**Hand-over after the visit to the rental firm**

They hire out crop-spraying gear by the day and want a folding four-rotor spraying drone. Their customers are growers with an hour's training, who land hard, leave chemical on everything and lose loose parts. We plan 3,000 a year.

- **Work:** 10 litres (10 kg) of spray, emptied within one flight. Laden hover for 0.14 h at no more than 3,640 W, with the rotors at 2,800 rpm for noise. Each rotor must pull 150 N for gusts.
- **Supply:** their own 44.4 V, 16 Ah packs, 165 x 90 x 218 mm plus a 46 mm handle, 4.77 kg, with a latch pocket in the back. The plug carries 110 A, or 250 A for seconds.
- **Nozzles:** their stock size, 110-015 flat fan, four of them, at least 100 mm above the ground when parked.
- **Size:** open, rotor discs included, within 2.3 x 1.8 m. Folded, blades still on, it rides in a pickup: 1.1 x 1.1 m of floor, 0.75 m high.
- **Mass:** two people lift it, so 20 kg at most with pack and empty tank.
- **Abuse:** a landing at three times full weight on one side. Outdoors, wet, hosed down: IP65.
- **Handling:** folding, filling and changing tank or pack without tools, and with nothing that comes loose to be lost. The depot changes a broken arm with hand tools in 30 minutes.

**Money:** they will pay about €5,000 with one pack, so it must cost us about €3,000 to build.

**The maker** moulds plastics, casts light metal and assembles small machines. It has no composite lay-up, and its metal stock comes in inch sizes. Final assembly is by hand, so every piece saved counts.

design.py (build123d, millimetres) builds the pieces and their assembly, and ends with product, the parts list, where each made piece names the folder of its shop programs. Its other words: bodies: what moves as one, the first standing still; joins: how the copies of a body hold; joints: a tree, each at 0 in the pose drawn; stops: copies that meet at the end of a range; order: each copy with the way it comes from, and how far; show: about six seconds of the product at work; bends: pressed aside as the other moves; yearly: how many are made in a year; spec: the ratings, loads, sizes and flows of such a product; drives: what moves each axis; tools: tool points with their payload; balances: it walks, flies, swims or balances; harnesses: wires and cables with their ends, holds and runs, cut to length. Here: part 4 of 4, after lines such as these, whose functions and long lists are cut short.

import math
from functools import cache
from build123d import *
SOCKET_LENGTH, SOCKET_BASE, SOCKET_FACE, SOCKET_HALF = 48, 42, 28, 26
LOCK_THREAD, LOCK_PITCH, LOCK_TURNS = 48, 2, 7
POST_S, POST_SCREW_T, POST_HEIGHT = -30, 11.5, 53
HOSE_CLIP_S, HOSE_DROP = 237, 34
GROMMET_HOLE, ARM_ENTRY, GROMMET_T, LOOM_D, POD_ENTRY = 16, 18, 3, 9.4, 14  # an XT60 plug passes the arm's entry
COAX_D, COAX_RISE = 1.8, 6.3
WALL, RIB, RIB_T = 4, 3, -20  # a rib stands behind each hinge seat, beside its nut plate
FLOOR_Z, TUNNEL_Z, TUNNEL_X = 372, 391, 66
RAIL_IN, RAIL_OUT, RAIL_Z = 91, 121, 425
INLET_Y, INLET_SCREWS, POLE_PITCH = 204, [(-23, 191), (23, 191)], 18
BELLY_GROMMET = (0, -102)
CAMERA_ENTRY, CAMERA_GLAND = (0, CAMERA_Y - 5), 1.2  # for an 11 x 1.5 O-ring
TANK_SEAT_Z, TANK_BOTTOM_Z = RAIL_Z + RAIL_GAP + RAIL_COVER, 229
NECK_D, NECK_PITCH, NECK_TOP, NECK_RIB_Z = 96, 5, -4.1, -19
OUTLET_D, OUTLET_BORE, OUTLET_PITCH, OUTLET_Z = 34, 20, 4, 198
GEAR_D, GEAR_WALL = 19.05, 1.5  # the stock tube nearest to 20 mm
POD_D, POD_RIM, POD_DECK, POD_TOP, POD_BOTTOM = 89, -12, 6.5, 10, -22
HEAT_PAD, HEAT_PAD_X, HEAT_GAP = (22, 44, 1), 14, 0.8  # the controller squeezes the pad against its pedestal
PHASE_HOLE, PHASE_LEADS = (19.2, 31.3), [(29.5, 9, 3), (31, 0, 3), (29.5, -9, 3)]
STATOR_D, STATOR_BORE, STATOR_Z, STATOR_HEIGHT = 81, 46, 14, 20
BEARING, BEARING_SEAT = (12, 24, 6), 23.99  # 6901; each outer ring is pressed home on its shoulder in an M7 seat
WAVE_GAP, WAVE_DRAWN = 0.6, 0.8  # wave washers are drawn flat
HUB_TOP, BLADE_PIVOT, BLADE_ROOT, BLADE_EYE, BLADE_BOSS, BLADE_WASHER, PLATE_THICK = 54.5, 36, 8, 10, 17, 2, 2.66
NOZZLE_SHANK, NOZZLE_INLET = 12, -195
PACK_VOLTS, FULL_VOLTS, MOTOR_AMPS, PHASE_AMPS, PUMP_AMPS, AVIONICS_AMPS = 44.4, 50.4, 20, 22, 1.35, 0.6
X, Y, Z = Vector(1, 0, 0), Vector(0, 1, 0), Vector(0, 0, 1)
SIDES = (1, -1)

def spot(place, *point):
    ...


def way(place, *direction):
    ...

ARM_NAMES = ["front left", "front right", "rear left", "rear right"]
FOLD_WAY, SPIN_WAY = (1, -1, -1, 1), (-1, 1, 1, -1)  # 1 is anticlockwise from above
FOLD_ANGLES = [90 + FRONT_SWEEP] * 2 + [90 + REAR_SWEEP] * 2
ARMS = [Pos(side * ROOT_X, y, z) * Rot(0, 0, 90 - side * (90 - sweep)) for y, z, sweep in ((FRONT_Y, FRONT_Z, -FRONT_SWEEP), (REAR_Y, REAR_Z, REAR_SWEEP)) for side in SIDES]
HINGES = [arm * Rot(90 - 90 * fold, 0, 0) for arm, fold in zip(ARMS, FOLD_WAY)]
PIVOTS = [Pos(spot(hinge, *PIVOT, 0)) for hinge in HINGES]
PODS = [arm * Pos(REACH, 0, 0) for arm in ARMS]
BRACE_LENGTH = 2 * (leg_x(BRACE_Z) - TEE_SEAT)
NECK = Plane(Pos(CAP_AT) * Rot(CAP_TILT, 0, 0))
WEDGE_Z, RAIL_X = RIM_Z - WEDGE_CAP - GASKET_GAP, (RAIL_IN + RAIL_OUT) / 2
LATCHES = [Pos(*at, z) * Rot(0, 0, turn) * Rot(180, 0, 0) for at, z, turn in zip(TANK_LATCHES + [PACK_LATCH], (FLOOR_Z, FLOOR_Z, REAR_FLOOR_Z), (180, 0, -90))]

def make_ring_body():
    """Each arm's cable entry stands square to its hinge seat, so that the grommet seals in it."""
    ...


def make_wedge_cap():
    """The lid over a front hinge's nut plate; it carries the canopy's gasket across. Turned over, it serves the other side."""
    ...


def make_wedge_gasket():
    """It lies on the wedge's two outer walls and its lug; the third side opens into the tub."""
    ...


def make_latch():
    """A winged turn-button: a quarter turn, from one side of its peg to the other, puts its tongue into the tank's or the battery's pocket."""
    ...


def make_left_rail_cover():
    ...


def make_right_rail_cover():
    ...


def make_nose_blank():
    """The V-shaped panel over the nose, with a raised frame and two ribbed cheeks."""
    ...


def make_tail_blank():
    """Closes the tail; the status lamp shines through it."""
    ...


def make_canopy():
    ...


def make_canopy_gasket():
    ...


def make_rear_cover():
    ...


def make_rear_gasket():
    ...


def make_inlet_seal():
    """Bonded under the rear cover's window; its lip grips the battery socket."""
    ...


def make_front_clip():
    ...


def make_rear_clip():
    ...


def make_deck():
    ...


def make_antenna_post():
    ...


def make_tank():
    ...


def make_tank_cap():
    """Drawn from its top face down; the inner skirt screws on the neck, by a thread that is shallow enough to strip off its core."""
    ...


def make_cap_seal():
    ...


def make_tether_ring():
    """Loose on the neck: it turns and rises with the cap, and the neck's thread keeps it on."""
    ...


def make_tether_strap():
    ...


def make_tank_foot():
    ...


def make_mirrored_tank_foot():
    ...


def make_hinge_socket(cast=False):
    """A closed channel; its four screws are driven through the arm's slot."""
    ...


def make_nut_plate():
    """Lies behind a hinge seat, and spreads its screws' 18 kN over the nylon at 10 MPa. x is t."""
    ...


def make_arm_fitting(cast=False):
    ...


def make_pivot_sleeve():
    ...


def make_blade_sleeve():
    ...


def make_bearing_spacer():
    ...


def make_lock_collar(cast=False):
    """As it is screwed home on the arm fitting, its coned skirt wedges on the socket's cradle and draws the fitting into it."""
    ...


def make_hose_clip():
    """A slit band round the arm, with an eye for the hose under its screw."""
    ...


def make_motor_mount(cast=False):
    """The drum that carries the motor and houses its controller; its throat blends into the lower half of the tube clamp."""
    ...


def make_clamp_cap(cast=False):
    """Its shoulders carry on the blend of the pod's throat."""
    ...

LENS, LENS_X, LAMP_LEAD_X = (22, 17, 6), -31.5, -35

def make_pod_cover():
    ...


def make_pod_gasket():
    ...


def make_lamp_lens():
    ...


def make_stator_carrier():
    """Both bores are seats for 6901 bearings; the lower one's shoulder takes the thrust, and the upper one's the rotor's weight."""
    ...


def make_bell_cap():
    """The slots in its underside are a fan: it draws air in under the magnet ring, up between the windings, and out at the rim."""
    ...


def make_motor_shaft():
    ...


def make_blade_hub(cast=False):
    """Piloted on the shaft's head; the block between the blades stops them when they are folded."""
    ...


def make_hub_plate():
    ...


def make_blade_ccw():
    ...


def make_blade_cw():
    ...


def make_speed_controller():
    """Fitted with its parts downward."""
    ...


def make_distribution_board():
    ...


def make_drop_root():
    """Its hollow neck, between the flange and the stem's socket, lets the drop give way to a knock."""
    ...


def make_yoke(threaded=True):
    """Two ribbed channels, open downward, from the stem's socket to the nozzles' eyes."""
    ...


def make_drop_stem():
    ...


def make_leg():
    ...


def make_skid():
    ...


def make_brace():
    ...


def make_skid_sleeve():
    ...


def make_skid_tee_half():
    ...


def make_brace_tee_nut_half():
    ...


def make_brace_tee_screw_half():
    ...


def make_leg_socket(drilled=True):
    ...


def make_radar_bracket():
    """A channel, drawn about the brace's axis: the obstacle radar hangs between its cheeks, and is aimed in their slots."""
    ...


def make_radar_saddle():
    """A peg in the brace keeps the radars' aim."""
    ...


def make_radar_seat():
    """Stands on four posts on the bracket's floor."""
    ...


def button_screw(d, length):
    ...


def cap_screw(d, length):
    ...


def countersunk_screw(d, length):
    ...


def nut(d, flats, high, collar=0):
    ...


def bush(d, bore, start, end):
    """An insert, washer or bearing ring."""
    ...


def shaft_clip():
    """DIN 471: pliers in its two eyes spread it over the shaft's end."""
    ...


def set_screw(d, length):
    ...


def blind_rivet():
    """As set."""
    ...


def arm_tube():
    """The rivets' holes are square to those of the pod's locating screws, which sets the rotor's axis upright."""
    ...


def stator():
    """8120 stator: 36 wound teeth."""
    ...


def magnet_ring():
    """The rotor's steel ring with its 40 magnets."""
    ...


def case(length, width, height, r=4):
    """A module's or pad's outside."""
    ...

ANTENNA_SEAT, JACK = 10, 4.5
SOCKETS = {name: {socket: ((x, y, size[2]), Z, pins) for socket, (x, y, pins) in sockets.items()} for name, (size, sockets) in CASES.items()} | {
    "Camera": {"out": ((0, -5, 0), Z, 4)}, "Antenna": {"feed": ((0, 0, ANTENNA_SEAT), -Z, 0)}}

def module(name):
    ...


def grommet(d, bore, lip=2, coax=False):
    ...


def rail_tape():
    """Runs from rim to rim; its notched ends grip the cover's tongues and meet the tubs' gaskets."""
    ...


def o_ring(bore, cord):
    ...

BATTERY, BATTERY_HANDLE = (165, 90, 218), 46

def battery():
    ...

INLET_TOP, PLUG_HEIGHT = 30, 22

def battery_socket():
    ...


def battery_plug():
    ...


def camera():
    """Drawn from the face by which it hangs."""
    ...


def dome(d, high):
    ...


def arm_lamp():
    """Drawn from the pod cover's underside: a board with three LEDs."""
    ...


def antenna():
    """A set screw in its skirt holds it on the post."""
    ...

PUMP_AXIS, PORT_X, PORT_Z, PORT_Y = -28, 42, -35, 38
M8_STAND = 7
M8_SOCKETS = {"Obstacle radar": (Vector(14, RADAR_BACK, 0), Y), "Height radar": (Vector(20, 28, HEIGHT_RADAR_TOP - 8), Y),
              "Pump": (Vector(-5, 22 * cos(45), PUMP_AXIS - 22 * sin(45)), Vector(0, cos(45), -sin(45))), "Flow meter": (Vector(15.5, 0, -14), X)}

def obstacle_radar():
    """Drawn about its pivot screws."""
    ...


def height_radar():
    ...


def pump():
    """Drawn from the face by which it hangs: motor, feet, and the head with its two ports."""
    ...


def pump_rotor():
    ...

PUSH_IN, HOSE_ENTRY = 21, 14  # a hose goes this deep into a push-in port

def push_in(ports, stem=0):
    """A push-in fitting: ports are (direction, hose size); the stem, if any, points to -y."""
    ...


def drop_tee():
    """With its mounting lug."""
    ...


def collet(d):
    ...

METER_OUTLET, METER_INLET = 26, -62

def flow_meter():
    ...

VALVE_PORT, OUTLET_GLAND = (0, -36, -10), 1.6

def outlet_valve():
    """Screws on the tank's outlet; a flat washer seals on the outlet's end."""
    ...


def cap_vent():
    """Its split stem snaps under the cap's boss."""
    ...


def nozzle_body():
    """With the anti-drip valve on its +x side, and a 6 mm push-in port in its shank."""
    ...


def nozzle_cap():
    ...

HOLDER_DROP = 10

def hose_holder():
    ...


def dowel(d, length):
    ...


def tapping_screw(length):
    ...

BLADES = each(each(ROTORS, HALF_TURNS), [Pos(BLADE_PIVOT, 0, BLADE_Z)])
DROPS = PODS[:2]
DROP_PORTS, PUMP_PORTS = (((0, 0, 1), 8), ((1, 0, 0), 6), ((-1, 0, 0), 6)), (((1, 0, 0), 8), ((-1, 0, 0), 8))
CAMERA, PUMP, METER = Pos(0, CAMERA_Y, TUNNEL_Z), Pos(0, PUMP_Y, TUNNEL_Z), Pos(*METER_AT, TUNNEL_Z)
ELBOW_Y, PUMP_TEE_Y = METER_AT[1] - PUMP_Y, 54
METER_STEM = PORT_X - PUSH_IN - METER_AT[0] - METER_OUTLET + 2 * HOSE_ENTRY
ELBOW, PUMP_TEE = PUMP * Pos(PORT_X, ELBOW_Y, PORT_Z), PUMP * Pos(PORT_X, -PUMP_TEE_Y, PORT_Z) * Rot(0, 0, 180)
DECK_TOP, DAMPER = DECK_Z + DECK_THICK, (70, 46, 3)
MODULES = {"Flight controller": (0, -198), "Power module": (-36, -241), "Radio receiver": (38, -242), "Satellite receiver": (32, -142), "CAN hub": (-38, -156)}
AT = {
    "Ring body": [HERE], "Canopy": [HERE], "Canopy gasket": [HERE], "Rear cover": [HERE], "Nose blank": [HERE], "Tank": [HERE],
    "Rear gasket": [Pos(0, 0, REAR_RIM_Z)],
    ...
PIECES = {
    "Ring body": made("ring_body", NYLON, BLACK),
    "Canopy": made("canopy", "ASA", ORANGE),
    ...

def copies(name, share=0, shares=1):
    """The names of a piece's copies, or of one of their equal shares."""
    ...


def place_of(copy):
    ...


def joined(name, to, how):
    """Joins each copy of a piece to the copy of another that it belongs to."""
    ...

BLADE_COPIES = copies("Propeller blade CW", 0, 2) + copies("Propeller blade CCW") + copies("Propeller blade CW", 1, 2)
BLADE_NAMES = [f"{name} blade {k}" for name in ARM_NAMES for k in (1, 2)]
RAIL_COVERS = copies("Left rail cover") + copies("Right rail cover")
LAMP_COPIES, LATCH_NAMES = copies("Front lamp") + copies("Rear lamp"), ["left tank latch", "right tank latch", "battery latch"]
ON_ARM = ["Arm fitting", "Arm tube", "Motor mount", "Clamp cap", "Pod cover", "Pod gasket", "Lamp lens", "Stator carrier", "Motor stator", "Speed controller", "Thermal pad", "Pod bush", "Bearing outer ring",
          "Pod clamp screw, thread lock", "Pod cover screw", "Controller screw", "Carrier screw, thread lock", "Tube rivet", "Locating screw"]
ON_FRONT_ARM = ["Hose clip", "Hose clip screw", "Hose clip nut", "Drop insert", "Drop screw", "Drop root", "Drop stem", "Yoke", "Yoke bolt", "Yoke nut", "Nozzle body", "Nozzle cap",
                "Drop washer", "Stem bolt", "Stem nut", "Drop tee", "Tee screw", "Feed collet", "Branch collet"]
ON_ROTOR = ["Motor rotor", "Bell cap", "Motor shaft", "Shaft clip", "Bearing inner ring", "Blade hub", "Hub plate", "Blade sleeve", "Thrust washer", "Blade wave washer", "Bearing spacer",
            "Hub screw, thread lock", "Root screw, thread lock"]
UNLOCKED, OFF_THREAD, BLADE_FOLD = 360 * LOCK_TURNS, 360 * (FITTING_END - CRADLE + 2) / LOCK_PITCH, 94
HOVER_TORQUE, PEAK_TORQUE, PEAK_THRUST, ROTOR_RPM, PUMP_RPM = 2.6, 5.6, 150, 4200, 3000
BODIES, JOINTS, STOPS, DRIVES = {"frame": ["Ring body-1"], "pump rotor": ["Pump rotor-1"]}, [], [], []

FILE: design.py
for k, name in enumerate(ARM_NAMES):
    n = k + 1
    BODIES[f"{name} arm"] = [c for piece in ON_ARM for c in copies(piece, k, 4)] + [c for piece in ON_FRONT_ARM if k < 2 for c in copies(piece, k, 2)] + [LAMP_COPIES[k]]
    BODIES[f"{name} collar"] = [f"Lock collar-{n}"]
    BODIES[f"{name} rotor"] = [c for piece in ON_ROTOR for c in copies(piece, k, 4)]
    # An arm folds only with its collar backed off, and a front arm only after the rear arm of its side
    first = {f"{name} lock": UNLOCKED} | ({f"{ARM_NAMES[k + 2]} lock": UNLOCKED, f"{ARM_NAMES[k + 2]} fold": FOLD_ANGLES[k + 2]} if k < 2 else {})
    JOINTS += [{"name": f"{name} fold", "type": "hinge", "on": "frame", "moves": f"{name} arm", "at": PIVOTS[k].position, "axis": Z * FOLD_WAY[k], "range": [0, FOLD_ANGLES[k]],
                "after": first, "holds_by": [f"Lock collar-{n}", f"Hinge socket-{n}"]},
               {"name": f"{name} lock", "type": "screw", "on": f"{name} arm", "moves": f"{name} collar", "at": ARMS[k].position, "axis": way(ARMS[k], 1, 0, 0),
                "pitch": LOCK_PITCH, "range": [0, OFF_THREAD], "comes_out": True},  # off its thread, the collar stays on the tube
               {"name": f"{name} rotor", "type": "hinge", "on": f"{name} arm", "moves": f"{name} rotor", "at": spot(PODS[k], 0, 0, STATOR_Z + STATOR_HEIGHT / 2), "axis": Z * SPIN_WAY[k]}]
    STOPS += [{"joint": f"{name} fold", "at": 0, "between": [f"Arm fitting-{n}", f"Hinge socket-{n}"]},
              {"joint": f"{name} fold", "at": FOLD_ANGLES[k], "between": [f"Arm tube-{n}", f"Rear clip-{n}" if k < 2 else f"Front clip-{n - 2}"]},
              {"joint": f"{name} lock", "at": 0, "between": [f"Lock collar-{n}", f"Hinge socket-{n}"]}]
    DRIVES += [{"joint": f"{name} rotor", "by": [f"Motor stator-{n}", f"Motor rotor-{n}"], "rated": HOVER_TORQUE, "peak": PEAK_TORQUE, "speed": 6 * ROTOR_RPM}]
for k, (name, copy) in enumerate(zip(BLADE_NAMES, BLADE_COPIES)):
    BODIES[name] = [copy]
    JOINTS += [{"name": f"{name} fold", "type": "hinge", "on": f"{ARM_NAMES[k // 2]} rotor", "moves": name, "at": BLADES[k].position, "axis": Z, "range": [-BLADE_FOLD, BLADE_FOLD],
                "holds_by": [f"Thrust washer-{2 * k + 2}", copy]}]

for name, copy, place in zip(LATCH_NAMES, copies("Latch"), LATCHES):
    BODIES[name] = [copy]
    JOINTS += [{"name": name, "type": "hinge", "on": "frame", "moves": name, "at": place.position, "axis": Z, "range": [0, 90], "holds_by": [copy.replace("Latch", "Latch wave washer"), copy]}]
    STOPS += [{"joint": name, "at": angle, "between": [copy, "Ring body-1"]} for angle in (0, 90)]
BODIES["tank cap"] = ["Tank cap-1", "Cap seal-1", "Cap vent-1", "Tether strap-1", "Tether pin-1", "Tether ring-1"]
JOINTS += [{"name": "tank cap", "type": "screw", "on": "frame", "moves": "tank cap", "at": NECK.origin, "axis": NECK.z_dir, "pitch": NECK_PITCH, "range": [0, 720],
            "comes_out": True, "holds_by": ["Cap seal-1", "Tank-1"]}]  # off its thread the cap swings open on its strap, and the ring stays on the neck
STOPS += [{"joint": "tank cap", "at": 0, "between": ["Cap seal-1", "Tank-1"]}]
JOINTS += [{"name": "pump", "type": "hinge", "on": "frame", "moves": "pump rotor", "at": spot(PUMP, 0, 0, PUMP_AXIS), "axis": X}]
DRIVES += [{"joint": "pump", "by": ["Pump-1", "Pump rotor-1"], "rated": 0.15, "peak": 0.3, "speed": 6 * PUMP_RPM}]

JOINS = [join for name, to, how in (
    *((f"{kind} insert", "Ring body", "press") for kind in ("Boss", "Wall", "Pump", "Leg", "Latch")),  # all inserts are knurled and melted in
    *((name, "Damping pad" if name == "Flight controller" else "Deck", "glue") for name in [*MODULES, "Damping pad"]),
    ("Bay pad", "Ring body", "glue"), ("Rail gasket", "Ring body", "glue"), ("Status lamp", "Ring body", "glue"), ("Hose holder", "Ring body", "glue"),  # adhesive pads
    ("Thermal pad", "Motor mount", "glue"),  # it is tacky
    ("Battery plug", "Battery socket", "press"),  # its sprung contacts hold it, and a hand pulls it off
    ("Outlet valve", "Tank", "press"),  # the tank's moulded thread holds it, drawn tight on the outlet seal
    ("Inlet elbow", "Pump", "press"), ("Pump tee", "Pump", "press"), ("Meter stem", "Inlet elbow", "press"), ("Meter stem", "Flow meter", "press"),  # collets and O-rings in the ports hold the stems
    ("Battery", "Ring body", "rests"), ("Inlet seal", "Rear cover", "glue"),
    ("Tank foot", "Tank", "snap"), ("Mirrored tank foot", "Tank", "snap"),
    ("Cap seal", "Tank cap", "press"), ("Cap vent", "Tank cap", "snap"), ("Cap vent", "Tether strap", "press"), ("Tether pin", "Tether strap", "press"), ("Tether pin", "Tether ring", "press"),
    ("Arm tube", "Arm fitting", "glue"), ("Motor mount", "Arm tube", "clamp"), ("Clamp cap", "Arm tube", "clamp"), ("Pod bush", "Motor mount", "press"), ("Lamp lens", "Pod cover", "glue"),
    ("Motor stator", "Stator carrier", "glue"), ("Motor rotor", "Bell cap", "glue"), ("Motor shaft", "Bell cap", "press"),
    ("Bearing outer ring", "Stator carrier", "press"), ("Bearing inner ring", "Motor shaft", "press"), ("Shaft clip", "Motor shaft", "snap"),
    ("Skid sleeve", "Skid", "press"), ("Leg socket", "Leg", "clamp"), ("Skid tee half", "Leg", "clamp")) for join in joined(name, to, how)]
JOINS += [[insert, f"Pod cover-{k // 2 + 1}", "press"] for k, insert in enumerate(copies("Drop insert"))]
JOINS += [[lamp, cover, "glue"] for lamp, cover in zip(LAMP_COPIES, copies("Pod cover"))]
JOINS += [[f"Antenna bush-{n}", f"Hinge socket-{n}", "press"] for n in (1, 2)]
JOINS += [[f"Hose clip-{n}", f"Arm tube-{n}", "clamp"] for n in (1, 2)] + [["Tank-1", cover, "rests"] for cover in RAIL_COVERS]
JOINS += [[f"Brace tee {half} half-{k + 1}", f"Leg-{k + 1}", "clamp"] for half in ("nut", "screw") for k in range(4)]  # each tee also clamps its brace or skid


# Order of assembly


def put(names, travel=30, along=(0, 0, 1)):
    """Steps that bring copies in, each from the way that is given in its own coordinates; those from one side share a step."""
    steps = {}
    for copy in copies(names) if isinstance(names, str) else names:
        steps.setdefault(tuple(round(v, 6) + 0 for v in way(place_of(copy), *along)), []).append(copy)
    return [{"put": group, "from": side, "travel": travel} for side, group in steps.items()]


def together(names, side, travel=40):
    return [{"put": names, "from": side, "travel": travel}]


def screwed(name, lead, along=(0, 0, 1)):
    return [step | {"lead": lead, "at": AT[name][0].position} for step in put(name, 25, along)]


def aside(name, first, steps, side, travel):
    """A group that is built on the bench, and then brought in."""
    return [{"group": name, "steps": [{"put": first}] + steps}] + together(["@" + name], side, travel)


DOWN = (0, 0, -1)


def arm_steps(k):
    own, front, out, name = (lambda piece: copies(piece, k, 4)), (lambda piece: copies(piece, k, 2) if k < 2 else []), way(ARMS[k], 1, 0, 0), ARM_NAMES[k]
    lower, upper = (together(pair, side) for *pair, side in zip(own("Bearing outer ring"), own("Bearing inner ring"), (-Z, Z)))  # each is pressed in by its outer ring
    bell = aside(f"{name} bell", own("Bell cap"), put(own("Motor shaft"), 45) + put(own("Motor rotor"), 40, DOWN), Z, 50)  # the lower inner ring stands on the press's anvil
    motor = aside(f"{name} motor", own("Stator carrier"), put(own("Motor stator"), 40) + lower + put(own("Bearing spacer")) + upper + bell + put(own("Shaft clip"), 20, DOWN), Z, 50)
    cover = aside(f"{name} pod cover", own("Pod cover"), put(front("Drop insert")) + put([LAMP_COPIES[k]], 20, DOWN) + put(own("Lamp lens"), 20, DOWN) + put(own("Pod gasket")), -Z, 40)
    pod = aside(f"{name} pod", own("Motor mount"), motor + put(own("Carrier screw, thread lock"), 45) + put(own("Thermal pad"), 40, DOWN) + put(own("Pod bush"), 60, DOWN), -Z, 90)
    steps = (put(own("Pivot sleeve"), 50) + put(own("Arm tube"), 50) + put(own("Tube rivet"), 15) + put(own("Lock collar"), 470)
             + put(front("Hose clip"), 240) + put(front("Hose clip screw")) + put(front("Hose clip nut"))
             + pod + put(own("Clamp cap"), 50) + put(own("Locating screw"), 15) + put(own("Pod clamp screw, thread lock")))
    closing = put(own("Speed controller"), 45) + put(own("Controller screw"), 40) + cover + put(own("Pod cover screw"))  # the controller's leads are soldered while it hangs below the pod
    return aside(f"{name} arm", own("Arm fitting"), steps, out, 70) + put(own("Pivot bolt"), 70) + put(own("Pivot nut"), 15), closing


def drop_steps(k):
    own = lambda piece: copies(piece, k, 2)
    nozzles = [step for pair in zip(own("Nozzle body"), own("Nozzle cap")) for step in together(list(pair), -Z)]
    steps = (put(own("Drop stem"), 50) + put(own("Yoke bolt"), 40) + put(own("Yoke nut")) + put(own("Drop root"), 50) + put(own("Stem bolt"), 40) + put(own("Stem nut")) + nozzles
             + together(own("Drop tee") + own("Feed collet") + own("Branch collet"), way(DROPS[k], 0, 1, 0)) + put(own("Tee screw")))
    return aside(f"{ARM_NAMES[k]} drop", own("Yoke"), steps, -Z, 30) + put(own("Drop washer"), 15) + put(own("Drop screw"), 15)


def brace_steps(k):
    own = lambda piece: copies(piece, k, 2)
    screws = put(own("Saddle screw"), 70)
    steps = put(own("Radar seat"), 90) + put(own("Brace"), 240) + put(own("Radar saddle"), 70) + (screws + put("Saddle nut") if k else put("Height radar", 30, DOWN) + screws)
    return aside(f"{('front', 'rear')[k]} brace", own("Radar bracket"), steps + put(own("Obstacle radar"), 40, (0, -1, 0)) + put(own("Radar screw"), 15), -Y, 40)


def gear_steps():
    ears = lambda share: put(copies("Ear nut", share, 3), 15) + put(copies("Ear screw", share, 3), 30)
    pins = lambda share: put(copies("Tee bolt", share, 2), 40) + put(copies("Tee nut", share, 2), 15)
    return (put("Leg socket", 30, DOWN) + put("Leg screw, thread lock") + put("Leg", 60, DOWN) + ears(2)
            + together(copies("Brace tee nut half", 0, 2) + copies("Brace tee screw half", 1, 2), Y) + brace_steps(0) + brace_steps(1)
            + together(copies("Brace tee screw half", 0, 2) + copies("Brace tee nut half", 1, 2), -Y) + pins(1) + ears(1)
            + put(copies("Skid tee half")[::2], 30, (0, 1, 0)) + put("Skid", 30, (0, 1, 0)) + put(copies("Skid tee half")[1::2], 30, (0, 1, 0)) + pins(0) + ears(0) + put("Skid sleeve", 160))


TANK_STEPS = (put(copies("Tank foot") + copies("Mirrored tank foot"), 50, (1, 0, 0)) + put("Outlet seal", 20, DOWN) + screwed("Outlet valve", OUTLET_PITCH, DOWN) + put("Tether ring", 45) + put("Cap seal") + screwed("Tank cap", NECK_PITCH) + put("Tether strap", 45)
              + put("Tether pin") + put("Cap vent"))
LATCH_STEPS = ([{"put": [copy], "turn": {"at": place.position, "axis": Z, "angle": 90}, "from": -Z, "travel": 30} for copy, place in zip(copies("Latch"), LATCHES)]
               + put("Latch sleeve") + put("Latch wave washer") + put("Latch washer") + put("Latch screw"))
ORDER = ([{"put": ["Ring body-1"]}] + put("Boss insert", 15) + put("Wall insert", 15) + put("Pump insert", 15) + put("Leg insert", 15) + put("Latch insert", 15) + put("Grommet", 15) + put("Bay pad", 15)
         + together(copies("Nut plate"), Z, 80) + put("Hinge socket", 30, (1, 0, 0)) + put("Socket screw, thread lock", 70)
         + together(copies("Wedge gasket"), Z) + together(copies("Wedge cap"), Z) + put("Wedge screw")
         + put("Twin grommet", 60) + put("Grip grommet", 60) + put("Antenna bush", 15)
         + put("Nose blank", 30, (0, -1, 0)) + put("Nose screw", 18) + put("Tail blank") + put("Tail screw") + put("Status lamp", 10)
         + put("Front clip", 30, (1, 0, 0)) + put("Rear clip", 30, (1, 0, 0)) + put("Clip screw", 12)
         + put("Camera seal", 20, DOWN) + together(["Camera-1", "Camera lens-1"] + copies("Camera lamp"), -Z) + put("Camera screw", 12)
         + aside("power inlet", ["Distribution board-1"], put("Battery socket"), Z, 70) + put("Board screw") + put("Inlet screw") + put("Deck", 120) + put("Deck screw")
         + put("Damping pad", 110) + [step for name in MODULES for step in put(name, 110)]
         + aside("pump", ["Pump-1", "Pump rotor-1"], together(["Inlet elbow-1", "Elbow collet-1"], Y) + together(["Pump tee-1"] + copies("Pump tee collet"), -Y)
                 + together(["Meter stem-1"], -X) + together(["Flow meter-1"], -X), -Z, 60)
         + put("Pump screw") + put("Meter screw") + put("Hose holder", 20, DOWN) + gear_steps()
         + [step for k in range(4) for step in arm_steps(k)[0]] + put("Antenna post") + put("Post screw") + put("Antenna") + put("Antenna screw", 15)
         + [step for k in range(4) for step in arm_steps(k)[1]] + drop_steps(0) + drop_steps(1) + put("Rail gasket", 70) + put(RAIL_COVERS, 70) + put("Rail screw")
         + put("Canopy gasket") + put("Canopy", 110) + put("Canopy screw", 50) + put("Rear gasket", 40)
         + aside("rear cover", ["Rear cover-1"], put("Inlet seal", 40, DOWN), Z, 50) + put("Rear cover screw", 45)
         + put("Blade hub") + put("Hub screw, thread lock") + put("Blade sleeve") + put(copies("Thrust washer")[::2]) + put(BLADE_COPIES) + put(copies("Thrust washer")[1::2]) + put("Blade wave washer")
         + put("Hub plate") + put("Root screw, thread lock")
         + aside("tank", ["Tank-1"], TANK_STEPS, Z, 420) + put("Battery", 320) + LATCH_STEPS + put("Battery plug"))


# Wiring and hoses
# 44.4 V, 82 A in a laden hover and 242 A at most, for seconds: battery, anti-spark plug, distribution board. Pulling the plug cuts all power; the transmitter's kill switch stops the throttle signals.
#   Four speed controllers, 20 A each, limited to 60 A by their shunts (arm looms): each drives its motor (27 A, 22 A rms in a lead), without sensors, and its arm lamp.
#   Each takes its throttle through an opto-coupler, so that no motor current returns through the flight controller.
#   Pump with its own driver, 1.35 A, fuse F1 (belly loom). Power module, 0.6 A, fuse F2.
# 5 V 3 A from the power module: flight controller, and through it both receivers, the flow meter and the status lamp.
# 12 V 2 A from the power module: three radars through the CAN hub; camera and its lamps through the radio receiver.
# An arm unplugs inside its tub, and pump, meter and radars at their own sockets; the leads in the rails lie under screwed lids.


def end(copy, by, at, out, **more):
    """An end on a copy, given in the copy's own coordinates."""
    place = place_of(copy)
    return {"on": copy, "by": by, "at": spot(place, *at), "out": way(place, *out), "row": way(place, *(Y if abs(Vector(out).X) > 0.9 else X)), **more}


def plug(name, socket, copy=1, **more):
    at, out, pins = SOCKETS[name][socket]
    return end(f"{name}-{copy}", *((f"JST GH {pins}", at) if pins else ("SMA", out * JACK + at)), out, keyed="labelled sleeves", **more)


def tape(at, along, on="Ring body-1"):
    return {"by": "tape", "on": on, "at": at, "along": along}


def tie(copy, at, along=Z):
    return {"tie": copy, "at": spot(place_of(copy), *at), "along": way(place_of(copy), *along)}


def grip(copy, at, along=Z):
    return {"by": copy, "at": spot(place_of(copy), *at), "along": way(place_of(copy), *along)}


def on_side(side, *points):
    return [Vector(side * x, y, z) for x, y, z in points]


COLOURS = {"GND": "black", "+5V": "red", "+12V": "red", "CAN_H": "yellow", "CAN_L": "green", "RX": "blue", "LAMPS": "blue"}
CAN = ["+12V", "CAN_H", "CAN_L", "GND"]


def fine_wires(a, b, nets, amps):
    return [[net, f"{a}.{k}", f"{b}.{k}", f"AWG26 {COLOURS.get(net, 'white')}", amps if net[0] in "+G" else 0.01] for k, net in enumerate(nets, 1)]


def patch_lead(name, a, b, nets, amps, length, *points):
    return {"name": name, "after": WIRED, "ends": {"a": plug(*a), "b": plug(*b)}, "runs": [{"via": ["a", length, *points, "b"], "cover": "twisted"}], "wires": fine_wires("a", "b", nets, amps)}


def hose(name, d, a, b, via, after, holds=None):
    return {"name": name, "after": after, "ends": {"a": end(a[0], "fitting", *a[1:]), "b": end(b[0], "fitting", *b[1:])}, "holds": holds or {},
            "runs": [["a", *via, "b"]], "cables": [{"kind": f"clear PU hose {d}x{round(d * 2 / 3)}", "d": d, "from": "a", "to": "b"}]}


WIRED, RAIL_FLOOR = "Post screw-4", FLOOR_Z + WALL
OVER_RIB = [(100, 112, 392), (95, 138, 450), (98, 162, 494), (97, 188, 502), (72, 222, 480), (36, 237, 470)]


def inline(by, at, out, mate):
    return {"on": "Ring body-1", "by": by, "at": at, "out": out, "row": X if by == "XT60" else Z, "mates": mate}


def on_deck(x, y, along, d=2):
    return tape((x, y, DECK_TOP + d / 2), along, "Deck-1")


def rail_tapes(side):
    return {name: tape((side * (RAIL_X - 7), y, RAIL_FLOOR + 1.8), Y) for name, y in (("rail mouth", -60), ("rail", 40))}


def arm_loom(k):
    """An arm's loom, and the lead that takes its power (front) or its throttle (rear) along the rail to the other tub.
    A closed silicone sleeve, its ends filled with silicone on the bench, runs from inside the pod to inside the tub; bush and grommet seal on it."""
    n, side, name = k + 1, SIDES[k % 2], ARM_NAMES[k].capitalize()
    at = lambda *points: on_side(side, *points)
    through = [spot(HINGES[k], *p) for p in ((400, 0, 6 * FOLD_WAY[k]), (40, 0, 0), (-20, -3, 0))]
    holds = {"seal": grip(f"Pod bush-{n}", (0, 0, 0)), "root": grip(f"{'Twin' if k < 2 else 'Grip'} grommet-{k % 2 + 1}", (0, 0, -WALL / 2))}
    power = {"board": "Distribution board-1", "ref": f"J{n + 1}", "keyed": "any of the four outlets will do"}
    throttle = plug("Flight controller", f"motor {n}")
    supply = lambda plus, minus, b: [["VBAT", plus, f"{b}.2", "AWG12 silicone red", MOTOR_AMPS], ["GND", minus, f"{b}.1", "AWG12 silicone black", MOTOR_AMPS]]
    signal = lambda pulse, back, b: [["THROTTLE", pulse, f"{b}.1", "AWG26 flex white", 0.01], ["THROTTLE_RETURN", back, f"{b}.2", "AWG26 flex black", 0.01]]
    if k < 2:
        pair = at((RAIL_X, -147, 404.3))[0]
        lead = {"ends": {"a": inline("XT60", pair, Y, f"{name} arm loom.power"), "b": power}, "wires": supply("a.2", "a.1", "b"),
                "holds": {"front": tape(*at((RAIL_X + 5, -45, RAIL_FLOOR + 4.7)), Y), "rear": tape(*at((RAIL_X + 5, 55, RAIL_FLOOR + 4.7)), Y)},
                "runs": [["a", 94, "front", 103, "rear", 335, *at((111, 105, 398), (112, 135, 450), (108, 160, 486), (105, 190, 491), (82, 218, 494), (50, 228, 498), (28, 217, 492)), "b"]]}
        power = inline("XT60", pair, -Y, f"{name} rail lead.a")
        holds["deck"] = on_deck(side * 64, -177, X * -side)
        inside = [["root", 42, "power"], {"via": ["root", 80, *at((98, -178, 418)), "deck", 80, *at((42, -180, 478)), "throttle"], "cover": "twisted"}]
    else:
        pair = at((91.8, 140, 440))[0]
        lead = {"ends": {"a": inline("JST SM 2", pair, -Y, f"{name} arm loom.throttle"), "b": throttle}, "wires": signal("a.1", "a.2", "b"),
                "holds": {end: tape(*at((RAIL_IN + WALL + 1.8, y, 412)), -Y) for end, y in (("rear", 50), ("front", -70))} | {"deck": on_deck(side * 68, -140, -Y)},
                "runs": [{"via": ["a", 90, *at((98, 110, 434)), "rear", 121, "front", 88, *at((96, -95, 420)), "deck", 128, *at((58, -175, 462), (38, -205, 485)), "b"], "cover": "twisted"}]}
        throttle = inline("JST SM 2", pair, Y, f"{name} rail lead.a")
        inside = [["root", 140, *at((108, 162, 462), (95, 166, 479), (92, 186, 492), (72, 203, 497), (54, 212, 488)), "power"], {"via": ["root", 58, "throttle"], "cover": "twisted"}]
    wires = supply("controller.1", "controller.2", "power") + signal("controller.3", "controller.4", "throttle")
    wires[1][0] = "SHUNT>GND"
    return [{"name": f"{name} arm loom", "after": WIRED, "holds": holds, "wires": wires,
             "ends": {"controller": {"board": f"Speed controller-{n}", "ref": "J1"}, "throttle": throttle | {"fitted_in_place": True}, "power": power | {"fitted_in_place": True}},
             "runs": [["controller", 58, spot(PODS[k], -20, 10, -14), spot(PODS[k], -34, 6, -9), "seal"], {"via": ["seal", 550, *through, "root"], "cover": "sleeve"}, *inside]},
            {"name": f"{name} rail lead", "after": WIRED, **lead}]


def pod_leads(k):
    n, name = k + 1, ARM_NAMES[k].capitalize()
    at = lambda *points: [spot(PODS[k], *p) for p in points]
    return [{"name": f"{name} phase leads", "after": WIRED,
             "ends": {"stator": end(f"Motor stator-{n}", "lead", (*PHASE_HOLE, STATOR_Z - 2), -Z, pitch=2), "bridge": {"board": f"Speed controller-{n}", "ref": "J2"}},
             "holds": {"seal": {"by": "glue", "on": f"Motor mount-{n}", "at": spot(PODS[k], *PHASE_HOLE, POD_DECK), "along": -Z}},
             "runs": [["stator", 5.5, "seal", 78, *at((14, 22, -12), (11, 6, -15), (20, -1, -16)), "bridge"]],
             "wires": [[f"PHASE_{p}", f"stator.{pin}", f"bridge.{pin}", "AWG12 PTFE black", PHASE_AMPS] for pin, p in enumerate("ABC", 1)]},
            {"name": f"{name} lamp lead", "after": f"Controller screw-{3 * n}",
             "ends": {"a": end(LAMP_COPIES[k], "lead", (LAMP_LEAD_X, 0, 0), Z, pitch=1.4), "b": {"board": f"Speed controller-{n}", "ref": "J3", "fitted_in_place": True}},
             "runs": [["a", 92, *at((-27, -8, -16), (-8, -10, -17.5), (10, -12, -17)), "b"]], "wires": fine_wires("a", "b", ["+12V", "GND"], 0.05)}]


def antenna_lead(k):
    n, side, fold = k + 1, SIDES[k], FOLD_WAY[k]
    down = [spot(HINGES[k], s, t, z * fold) for s, t, z in ((POST_S, 0, 40), (POST_S, 0, 21), (-36, 2, 9), (-SOCKET_LENGTH - WALL / 2, GROMMET_T, COAX_RISE), (-62, GROMMET_T, 8), (-78, GROMMET_T, 24))]
    return {"name": f"Antenna lead {n}", "after": WIRED, "ends": {"a": plug("Antenna", "feed", n, fitted_in_place=True), "b": plug("Satellite receiver", f"antenna {n}")},
            "runs": [["a", (250, 315)[k], *down, (38 + side * 35, -155, 493), "b"]], "cables": [{"kind": "RG178 coax", "d": COAX_D, "from": "a", "to": "b"}]}


BEHIND_TUBE = GEAR_D / 2 + 3.6


def m8_plug(copy, pins, angled=False):
    foot, out = M8_SOCKETS[copy.rpartition("-")[0]]
    return end(copy, f"M8 {pins}", foot + out * M8_STAND, out, keyed="each branch reaches only its own unit") | ({"exit": way(place_of(copy), *X), "row": way(place_of(copy), *Z)} if angled else {})


RADARS = {name: m8_plug(copy, 4, True) for name, copy in (("front", "Obstacle radar-1"), ("rear", "Obstacle radar-2"), ("height", "Height radar-1"))}
BESIDE_RAIL = (-RAIL_IN + 1.2, FLOOR_Z + 6.5)
BELLY_LOOM = {
    "name": "Belly loom", "after": WIRED,
    "ends": RADARS | {f"hub {name}": plug("CAN hub", name) for name in RADARS}
            | {"pump": m8_plug("Pump-1", 4), "meter": m8_plug("Flow meter-1", 3), "rate": plug("Flight controller", "pump"),
               "flow": plug("Flight controller", "flow"), "supply": {"board": "Distribution board-1", "ref": "J6", "keyed": "either fused outlet will do"}},
    "holds": {"seal": {"by": "glue", "on": "Grommet-1", "at": (*BELLY_GROMMET, TUNNEL_Z + WALL / 2), "along": Z}, "belly": {"at": (*BELLY_GROMMET, TUNNEL_Z - 18), "along": Z},
              "front leg": tie("Leg-1", (0, BEHIND_TUBE, 280)), "front knee": tie("Leg-1", (0, BEHIND_TUBE, 180)), "front brace": tie("Brace-1", (BEHIND_TUBE, 0, BRACE_LENGTH / 2 + 105)),
              "under rail": tape((BESIDE_RAIL[0], -40, BESIDE_RAIL[1]), Y), "under bay": tape((BESIDE_RAIL[0], 45, BESIDE_RAIL[1]), Y),
              "rear leg": tie("Leg-3", (0, BEHIND_TUBE - 1.4, 270)), "rear knee": tie("Leg-3", (0, BEHIND_TUBE - 1.4, 180)), "rear brace": tie("Brace-2", (BEHIND_TUBE - 1.4, 0, BRACE_LENGTH / 2 + 105)),
              **rail_tapes(1)},
    "runs": [{"via": ["seal", 20, "belly"], "cover": "tape"}, ["belly", 110, (0, -96, 330), (-4, -118, 308), "pump"], ["belly", 90, (14, -94, 355), (36, -100, 372), "meter"],
             ["belly", 172, (30, -92, 340), (90, -94, 340), "front leg", 101, "front knee", 92, "front brace", 100, "front"], ["front brace", 105, "height"],
             ["belly", 160, (-30, -90, 342), (-80, -80, 362), "under rail", 85, "under bay", 135, "rear leg", 91, "rear knee", 92, "rear brace", 100, "rear"],
             *(["seal", length, (-22, -126, 478), f"hub {name}"] for name, length in zip(RADARS, (162, 146, 154))), ["seal", 162, (0, -140, 482), "rate"], ["seal", 162, (0, -140, 482), "flow"],
             ["seal", 165, (20, -102, 420), (80, -102, 408), (98, -84, 392), "rail mouth", 103, (99, 0, 387), "rail", 345, *on_side(1, *OVER_RIB), "supply"]],
    "wires": [["PUMP", "supply.2", "pump.1", "AWG20 red", PUMP_AMPS], ["GND", "supply.1", "pump.2", "AWG20 black", PUMP_AMPS],
              ["RATE", "rate.1", "pump.3", "AWG26 white", 0.01], ["GND", "rate.2", "pump.4", "AWG26 black", 0.01], *fine_wires("flow", "meter", ["+5V", "PULSE", "GND"], 0.02)],
    "cables": [{"kind": "4x0.14 screened cable", "d": 4, "from": f"hub {name}", "to": name,
                "cores": [[net, str(k), str(k), COLOURS[net], 0.17] for k, net in enumerate(CAN, 1)]} for name in RADARS]}

TOTAL_AMPS = 4 * MOTOR_AMPS + PUMP_AMPS + AVIONICS_AMPS
MAIN_WIRES = [["VBAT", "a.1", "b.1", "AWG6 silicone red", TOTAL_AMPS], ["GND", "a.2", "b.2", "AWG6 silicone black", TOTAL_AMPS]]
COLLET = (0, 0, 4), Z

HARNESSES = [
    {"name": "Battery lead", "wires": MAIN_WIRES, "runs": [["a", 218, (62, 102, 602), (72, 126, 616), (56, 170, 602), (14, 200, 575), "b"]],
     "ends": {"a": end("Battery-1", "lead", (50, -36, BATTERY[2] - 3), Z, pitch=8, row=-X),
              "b": end("Battery socket-1", "solder", (0, INLET_Y, INLET_TOP + PLUG_HEIGHT), Z, drawn="Battery plug-1", pitch=POLE_PITCH, row=-X)}},
    {"name": "Main lead", "after": "Battery socket-1", "wires": MAIN_WIRES, "runs": [["a", 43.6, "b"]],  # soldered on the bench
     "ends": {"a": end("Battery socket-1", "solder", (0, INLET_Y, -4), -Z, pitch=POLE_PITCH, row=-X), "b": {"board": "Distribution board-1", "ref": "J1"}}},
    *(harness for k in range(4) for harness in arm_loom(k) + pod_leads(k)), antenna_lead(0), antenna_lead(1), BELLY_LOOM,
    {"name": "Avionics supply", "after": WIRED, "holds": rail_tapes(-1) | {"deck": on_deck(-69, -205, Y, 3.6)},
     "ends": {"a": end("Power module-1", "lead", (-26.7, 0, 7), -X), "b": {"board": "Distribution board-1", "ref": "J7", "keyed": "either fused outlet will do"}},
     "runs": [{"via": ["a", 55, (-80, -228, 441), "deck", 166, (-88, -140, 424), (-98, -84, 392), "rail mouth", 103, (-99, 0, 387), "rail", 345, *on_side(-1, *OVER_RIB), "b"], "cover": "twisted"}],
     "wires": [["AVIONICS", "a.1", "b.2", "AWG20 red", AVIONICS_AMPS], ["GND", "a.2", "b.1", "AWG20 black", AVIONICS_AMPS]]},
    {"name": "Status lamp lead", "after": WIRED, "holds": {"rail": tape((WALL + 1.8 - RAIL_OUT, 0, 412), Y)}, "ends": {"a": plug("Flight controller", "lamp"), "b": plug("Status lamp", "in")},
     "runs": [{"via": ["a", 280, (-35, -175, 484), (-90, -135, 448), (-110, -90, 414), "rail", 375, (-114, 95, 422), (-112, 135, 490), (-104, 192, 501), (-72, 228, 475), (-30, 247, 462), "b"], "cover": "twisted"}],
     "wires": fine_wires("a", "b", ["+5V", "DATA", "GND"], 0.1)},
    patch_lead("Controller supply", ("Power module", "5 V"), ("Flight controller", "supply"), ["+5V", "+5V", "VOLTS", "GND", "GND"], 0.8, 60),
    patch_lead("Hub supply", ("Power module", "hub"), ("CAN hub", "supply"), ["+12V", "GND"], 0.5, 100, (-52, -200, 440)),
    patch_lead("Camera supply", ("Power module", "camera"), ("Radio receiver", "supply"), ["+12V", "GND"], 0.5, 70),
    patch_lead("Radio lead", ("Radio receiver", "control"), ("Flight controller", "radio"), ["+5V", "SBUS", "GND"], 0.14, 60),
    patch_lead("Satellite lead", ("Satellite receiver", "data"), ("Flight controller", "satellite"), ["+5V", "TX", "RX", "GND"], 0.2, 60),
    patch_lead("Hub lead", ("CAN hub", "bus"), ("Flight controller", "bus"), CAN[1:], 0.01, 50),
    {"name": "Camera lead", "after": "Camera screw-2", "ends": {"a": plug("Camera", "out"), "b": plug("Radio receiver", "camera", after=WIRED)},
     "runs": [{"via": ["a", 118, (*CAMERA_ENTRY, 436), (18, -260, 466), "b"], "cover": "twisted"}], "wires": fine_wires("a", "b", ["+12V", "VIDEO", "LAMPS", "GND"], 0.5)},
    hose("Suction hose", 12, ("Outlet valve-1", Y * HOSE_ENTRY + VALVE_PORT, -Y), ("Flow meter-1", (0, 0, METER_INLET + HOSE_ENTRY), -Z), [205 + 2 * HOSE_ENTRY, (-14, -92, 205)], "Battery-1"),
    *(hose(f"Arm hose {n}", 8, (f"Pump tee collet-{3 - n}", *COLLET), (f"Feed collet-{n}", *COLLET), [(77, 152)[n - 1], "belly", 325, "arm", 336, spot(ARMS[n - 1], 440, 10, -48)], "Drop screw-4",
           {"belly": grip(f"Hose holder-{n}", (0, 0, -HOLDER_DROP), X), "arm": grip(f"Hose clip-{n}", (0, -HOSE_DROP, 0))}) for n in (1, 2)),
    *(hose(f"Nozzle hose {n}", 6, (f"Branch collet-{n}", *COLLET), (f"Nozzle body-{n}", (0, 0, NOZZLE_INLET), Z), [100], "Drop screw-4") for n in range(1, 5)),
]
if __name__ == "__main__":
    assembly = Compound(children=[
        *[place * make_ring_body() for place in AT["Ring body"]],  # Ring body
        *[place * make_canopy() for place in AT["Canopy"]],  # Canopy
        *[place * make_canopy_gasket() for place in AT["Canopy gasket"]],  # Canopy gasket
        *[place * make_rear_cover() for place in AT["Rear cover"]],  # Rear cover
        *[place * make_rear_gasket() for place in AT["Rear gasket"]],  # Rear gasket
        *[place * make_inlet_seal() for place in AT["Inlet seal"]],  # Inlet seal
        *[place * make_nose_blank() for place in AT["Nose blank"]],  # Nose blank
        *[place * make_tail_blank() for place in AT["Tail blank"]],  # Tail blank
        *[place * make_left_rail_cover() for place in AT["Left rail cover"]],  # Left rail cover
        *[place * make_right_rail_cover() for place in AT["Right rail cover"]],  # Right rail cover
        *[place * rail_tape() for place in AT["Rail gasket"]],  # Rail gasket
        *[place * make_wedge_cap() for place in AT["Wedge cap"]],  # Wedge cap
        *[place * make_wedge_gasket() for place in AT["Wedge gasket"]],  # Wedge gasket
        *[place * make_latch() for place in AT["Latch"]],  # Latch
        *[place * make_blade_sleeve() for place in AT["Latch sleeve"]],  # Latch sleeve
        *[place * make_front_clip() for place in AT["Front clip"]],  # Front clip
        *[place * make_rear_clip() for place in AT["Rear clip"]],  # Rear clip
        *[place * make_deck() for place in AT["Deck"]],  # Deck
        *[place * make_distribution_board() for place in AT["Distribution board"]],  # Distribution board
        *[place * make_antenna_post() for place in AT["Antenna post"]],  # Antenna post
        *[place * make_tank() for place in AT["Tank"]],  # Tank
        *[place * make_tank_cap() for place in AT["Tank cap"]],  # Tank cap
        *[place * make_cap_seal() for place in AT["Cap seal"]],  # Cap seal
        *[place * make_tether_ring() for place in AT["Tether ring"]],  # Tether ring
        *[place * make_tether_strap() for place in AT["Tether strap"]],  # Tether strap
        *[place * make_tank_foot() for place in AT["Tank foot"]],  # Tank foot
        *[place * make_mirrored_tank_foot() for place in AT["Mirrored tank foot"]],  # Mirrored tank foot
        *[place * make_hinge_socket() for place in AT["Hinge socket"]],  # Hinge socket
        *[place * make_nut_plate() for place in AT["Nut plate"]],  # Nut plate
        *[place * make_arm_fitting() for place in AT["Arm fitting"]],  # Arm fitting
        *[place * make_pivot_sleeve() for place in AT["Pivot sleeve"]],  # Pivot sleeve
        *[place * make_lock_collar() for place in AT["Lock collar"]],  # Lock collar
        *[place * make_hose_clip() for place in AT["Hose clip"]],  # Hose clip
        *[place * make_motor_mount() for place in AT["Motor mount"]],  # Motor mount
        *[place * make_clamp_cap() for place in AT["Clamp cap"]],  # Clamp cap
        *[place * make_pod_cover() for place in AT["Pod cover"]],  # Pod cover
        *[place * make_pod_gasket() for place in AT["Pod gasket"]],  # Pod gasket
        *[place * make_lamp_lens() for place in AT["Lamp lens"]],  # Lamp lens
        *[place * make_stator_carrier() for place in AT["Stator carrier"]],  # Stator carrier
        *[place * make_speed_controller() for place in AT["Speed controller"]],  # Speed controller
        *[place * make_bell_cap() for place in AT["Bell cap"]],  # Bell cap
        *[place * make_motor_shaft() for place in AT["Motor shaft"]],  # Motor shaft
        *[place * make_bearing_spacer() for place in AT["Bearing spacer"]],  # Bearing spacer
        *[place * make_blade_hub() for place in AT["Blade hub"]],  # Blade hub
        *[place * make_hub_plate() for place in AT["Hub plate"]],  # Hub plate
        *[place * make_blade_cw() for place in AT["Propeller blade CW"]],  # Propeller blade CW
        *[place * make_blade_ccw() for place in AT["Propeller blade CCW"]],  # Propeller blade CCW
        *[place * make_blade_sleeve() for place in AT["Blade sleeve"]],  # Blade sleeve
        *[place * make_drop_root() for place in AT["Drop root"]],  # Drop root
        *[place * make_drop_stem() for place in AT["Drop stem"]],  # Drop stem
        *[place * make_yoke() for place in AT["Yoke"]],  # Yoke
        *[place * make_leg() for place in AT["Leg"]],  # Leg
        *[place * make_leg_socket() for place in AT["Leg socket"]],  # Leg socket
        *[place * make_skid() for place in AT["Skid"]],  # Skid
        *[place * make_skid_sleeve() for place in AT["Skid sleeve"]],  # Skid sleeve
        *[place * make_brace() for place in AT["Brace"]],  # Brace
        *[place * make_skid_tee_half() for place in AT["Skid tee half"]],  # Skid tee half
        *[place * make_brace_tee_nut_half() for place in AT["Brace tee nut half"]],  # Brace tee nut half
        *[place * make_brace_tee_screw_half() for place in AT["Brace tee screw half"]],  # Brace tee screw half
        *[place * make_radar_bracket() for place in AT["Radar bracket"]],  # Radar bracket
        *[place * make_radar_saddle() for place in AT["Radar saddle"]],  # Radar saddle
        *[place * make_radar_seat() for place in AT["Radar seat"]],  # Radar seat
        *[place * arm_tube() for place in AT["Arm tube"]],  # Arm tube
        *[place * blind_rivet() for place in AT["Tube rivet"]],  # Tube rivet
        *[place * arm_lamp() for place in AT["Front lamp"]],  # Front lamp
        *[place * arm_lamp() for place in AT["Rear lamp"]],  # Rear lamp
        *[place * case(*DAMPER) for place in AT["Damping pad"]],  # Damping pad
        *[place * case(12, 24, 2.8, 2) for place in AT["Bay pad"]],  # Bay pad
        *[place * stator() for place in AT["Motor stator"]],  # Motor stator
        *[place * magnet_ring() for place in AT["Motor rotor"]],  # Motor rotor
        *[place * case(*HEAT_PAD) for place in AT["Thermal pad"]],  # Thermal pad
        *[place * module("Flight controller") for place in AT["Flight controller"]],  # Flight controller
        *[place * module("Power module") for place in AT["Power module"]],  # Power module
        *[place * module("Radio receiver") for place in AT["Radio receiver"]],  # Radio receiver
        *[place * module("Satellite receiver") for place in AT["Satellite receiver"]],  # Satellite receiver
        *[place * module("CAN hub") for place in AT["CAN hub"]],  # CAN hub
        *[place * module("Status lamp") for place in AT["Status lamp"]],  # Status lamp
        *[place * battery() for place in AT["Battery"]],  # Battery
        *[place * battery_plug() for place in AT["Battery plug"]],  # Battery plug
        *[place * battery_socket() for place in AT["Battery socket"]],  # Battery socket
        *[place * camera() for place in AT["Camera"]],  # Camera
        *[place * dome(17, 3.5) for place in AT["Camera lamp"]],  # Camera lamp
        *[place * dome(17, 7) for place in AT["Camera lens"]],  # Camera lens
        *[place * antenna() for place in AT["Antenna"]],  # Antenna
        *[place * grommet(ARM_ENTRY, LOOM_D, 0.8) for place in AT["Grip grommet"]],  # Grip grommet
        *[place * bush(POD_ENTRY + 0.7, LOOM_D, -3, 3) for place in AT["Pod bush"]],  # Pod bush
        *[place * grommet(GROMMET_HOLE, 13) for place in AT["Grommet"]],  # Grommet
        *[place * grommet(ARM_ENTRY, LOOM_D, 0.8, True) for place in AT["Twin grommet"]],  # Twin grommet
        *[place * bush(6.5, 3, -6, 0) for place in AT["Antenna bush"]],  # Antenna bush
        *[place * bush(28, 20, 0, 2) for place in AT["Outlet seal"]],  # Outlet seal
        *[place * bush(15, 10.2, 0, WAVE_DRAWN) for place in AT["Blade wave washer"]],  # Blade wave washer
        *[place * bush(15, 10.2, 0, WAVE_DRAWN) for place in AT["Latch wave washer"]],  # Latch wave washer
        *[place * bush(15, 5.3, 0, 1.2) for place in AT["Latch washer"]],  # Latch washer
        *[place * cap_vent() for place in AT["Cap vent"]],  # Cap vent
        *[place * outlet_valve() for place in AT["Outlet valve"]],  # Outlet valve
        *[place * pump() for place in AT["Pump"]],  # Pump
        *[place * pump_rotor() for place in AT["Pump rotor"]],  # Pump rotor
        *[place * flow_meter() for place in AT["Flow meter"]],  # Flow meter
        *[place * push_in((((-1, 0, 0), 12),), ELBOW_Y - PORT_Y + 10) for place in AT["Inlet elbow"]],  # Inlet elbow
        *[place * collet(12) for place in AT["Elbow collet"]],  # Elbow collet
        *[place * bush(12, 9, 0, METER_STEM) for place in AT["Meter stem"]],  # Meter stem
        *[place * push_in(PUMP_PORTS, PUMP_TEE_Y - PORT_Y + 10) for place in AT["Pump tee"]],  # Pump tee
        *[place * collet(8) for place in AT["Pump tee collet"]],  # Pump tee collet
        *[place * drop_tee() for place in AT["Drop tee"]],  # Drop tee
        *[place * collet(8) for place in AT["Feed collet"]],  # Feed collet
        *[place * collet(6) for place in AT["Branch collet"]],  # Branch collet
        *[place * hose_holder() for place in AT["Hose holder"]],  # Hose holder

        *[place * nozzle_body() for place in AT["Nozzle body"]],  # Nozzle body
        *[place * nozzle_cap() for place in AT["Nozzle cap"]],  # Nozzle cap
        *[place * obstacle_radar() for place in AT["Obstacle radar"]],  # Obstacle radar
        *[place * height_radar() for place in AT["Height radar"]],  # Height radar
        *[place * bush(BEARING[1], 16.2, 0, BEARING[2]) for place in AT["Bearing outer ring"]],  # Bearing outer ring
        *[place * bush(15.8, BEARING[0], 0, BEARING[2]) for place in AT["Bearing inner ring"]],  # Bearing inner ring
        *[place * shaft_clip() for place in AT["Shaft clip"]],  # Shaft clip
        *[place * o_ring(11, 1.5) for place in AT["Camera seal"]],  # Camera seal
        *[place * bush(20, 10.5, 0, BLADE_WASHER) for place in AT["Thrust washer"]],  # Thrust washer
        *[place * dowel(3, 20) for place in AT["Tether pin"]],  # Tether pin
        *[place * bush(7, 3.2, 0, 0.5) for place in AT["Drop washer"]],  # Drop washer
        *[place * bush(6, 5, -8, 0) for place in AT["Latch insert"]],  # Latch insert
        *[place * button_screw(5, 20) for place in AT["Latch screw"]],  # Latch screw
        *[place * button_screw(4, 6) for place in AT["Locating screw"]],  # Locating screw
        *[place * set_screw(3, 6) for place in AT["Antenna screw"]],  # Antenna screw
        *[place * cap_screw(3, 30) for place in AT["Stem bolt"]],  # Stem bolt
        *[place * nut(3, 5.5, 2.6, 1.4) for place in AT["Stem nut"]],  # Stem nut
        *[place * nut(6, 10, 5.2, 1.8) for place in AT["Pivot nut"]],  # Pivot nut
        *[place * bush(4, 3, -6, 0) for place in AT["Boss insert"]],  # Boss insert
        *[place * bush(4, 3, -4, 0) for place in AT["Wall insert"]],  # Wall insert
        *[place * bush(5, 4, -6, 0) for place in AT["Pump insert"]],  # Pump insert
        *[place * bush(6, 5, -8, 0) for place in AT["Leg insert"]],  # Leg insert
        *[place * bush(4, 3, -6, 0) for place in AT["Drop insert"]],  # Drop insert
        *[place * button_screw(3, 12) for place in AT["Canopy screw"]],  # Canopy screw
        *[place * button_screw(3, 8) for place in AT["Rear cover screw"]],  # Rear cover screw
        *[place * button_screw(3, 8) for place in AT["Inlet screw"]],  # Inlet screw
        *[place * button_screw(3, 8) for place in AT["Deck screw"]],  # Deck screw
        *[place * button_screw(3, 8) for place in AT["Board screw"]],  # Board screw
        *[place * button_screw(3, 8) for place in AT["Clip screw"]],  # Clip screw
        *[place * button_screw(3, 6) for place in AT["Tail screw"]],  # Tail screw
        *[place * button_screw(3, 10) for place in AT["Camera screw"]],  # Camera screw
        *[place * button_screw(3, 8) for place in AT["Meter screw"]],  # Meter screw
        *[place * button_screw(3, 8) for place in AT["Post screw"]],  # Post screw
        *[place * button_screw(6, 55) for place in AT["Pivot bolt"]],  # Pivot bolt
        *[place * button_screw(3, 6) for place in AT["Controller screw"]],  # Controller screw
        *[place * button_screw(5, 25) for place in AT["Root screw, thread lock"]],  # Root screw, thread lock
        *[place * button_screw(3, 12) for place in AT["Drop screw"]],  # Drop screw
        *[place * button_screw(5, 12) for place in AT["Leg screw, thread lock"]],  # Leg screw, thread lock
        *[place * button_screw(3, 8) for place in AT["Radar screw"]],  # Radar screw
        *[place * cap_screw(4, 12) for place in AT["Pump screw"]],  # Pump screw
        *[place * cap_screw(5, 16) for place in AT["Socket screw, thread lock"]],  # Socket screw, thread lock
        *[place * cap_screw(3, 12) for place in AT["Pod clamp screw, thread lock"]],  # Pod clamp screw, thread lock
        *[place * cap_screw(4, 10) for place in AT["Hub screw, thread lock"]],  # Hub screw, thread lock
        *[place * cap_screw(3, 30) for place in AT["Yoke bolt"]],  # Yoke bolt
        *[place * cap_screw(3, 14) for place in AT["Hose clip screw"]],  # Hose clip screw
        *[place * cap_screw(3, 14) for place in AT["Ear screw"]],  # Ear screw
        *[place * cap_screw(3, 30) for place in AT["Tee bolt"]],  # Tee bolt
        *[place * cap_screw(3, 35) for place in AT["Saddle screw"]],  # Saddle screw
        *[place * nut(3, 5.5, 2.6, 1.4) for place in AT["Saddle nut"]],  # Saddle nut
        *[place * countersunk_screw(3, 12) for place in AT["Pod cover screw"]],  # Pod cover screw
        *[place * countersunk_screw(3, 12) for place in AT["Rail screw"]],  # Rail screw
        *[place * button_screw(3, 10) for place in AT["Wedge screw"]],  # Wedge screw
        *[place * countersunk_screw(4, 12) for place in AT["Carrier screw, thread lock"]],  # Carrier screw, thread lock
        *[place * nut(3, 5.5, 2.6, 1.4) for place in AT["Yoke nut"]],  # Yoke nut
        *[place * nut(3, 5.5, 2.6, 1.4) for place in AT["Hose clip nut"]],  # Hose clip nut
        *[place * nut(3, 5.5, 2.6, 1.4) for place in AT["Ear nut"]],  # Ear nut
        *[place * nut(3, 5.5, 2.6, 1.4) for place in AT["Tee nut"]],  # Tee nut
        *[place * tapping_screw(13) for place in AT["Nose screw"]],  # Nose screw
        *[place * tapping_screw(9.5) for place in AT["Tee screw"]],  # Tee screw
    ])

SPIN = lambda turns: {f"{name} rotor": 360 * turns for name in ARM_NAMES} | {"pump": 360 * turns}
LOCKS = lambda angle: {f"{name} lock": angle for name in ARM_NAMES}
FOLDS = lambda arms, share: {f"{ARM_NAMES[k]} fold": share * FOLD_ANGLES[k] for k in arms}
STOW = lambda angle: {f"{name} fold": angle * (-1) ** k for k, name in enumerate(BLADE_NAMES)}

product = {
    "name": "Folding quadcopter crop-spraying drone, 10 litres",
    "yearly": 3000,
    "pieces": PIECES,
    "bodies": BODIES,
    "joins": JOINS,
    "joints": JOINTS,
    "stops": STOPS,
    "drives": DRIVES,
    "bends": [[f"{end} clip-{n}", f"Arm tube-{n + 2 * (end == 'Front')}"] for end in ("Front", "Rear") for n in (1, 2)],
    "tools": [{"on": "Tank-1", "at": [0, 0, TANK_SEAT_Z], "payload_kg": 10}],
    "balances": True,  # it flies
    "harnesses": HARNESSES,
    "order": ORDER,
    "show": [{"move": SPIN(6), "seconds": 3, "steady": True}, {"move": SPIN(6.9), "seconds": 0.6}, {"move": LOCKS(UNLOCKED) | STOW(85) | dict.fromkeys(LATCH_NAMES, 90), "seconds": 0.8},
             {"move": FOLDS((2, 3), 1), "seconds": 1}, {"move": FOLDS((0, 1), 1), "seconds": 1}],
    "spec": {"grams": 17300, "volts": 44.4, "watts": 3640, "run_hours": 0.14, "ip": 65, "use": "aircraft, outdoor, wet", "rpm": 2800,
             "loads": [{"on": f"Blade hub-{n}", "newtons": PEAK_THRUST, "way": Z} for n in (1, 3)] + [{"on": "Tank-1", "newtons": 100, "way": -Z}],
             "flows": [{"of": "water", "bar": 0.05, "in": NECK.from_local_coords((0, 0, -40)), "out": (0, VALVE_PORT[1] + 2, OUTLET_Z + VALVE_PORT[2]), "bore": 6},
                       {"of": "water", "bar": 3.5, "in": spot(ELBOW, 6 - PUSH_IN, 0, 0), "out": spot(PUMP_TEE, PUSH_IN - 6, 0, 0), "bore": 4}]},
}
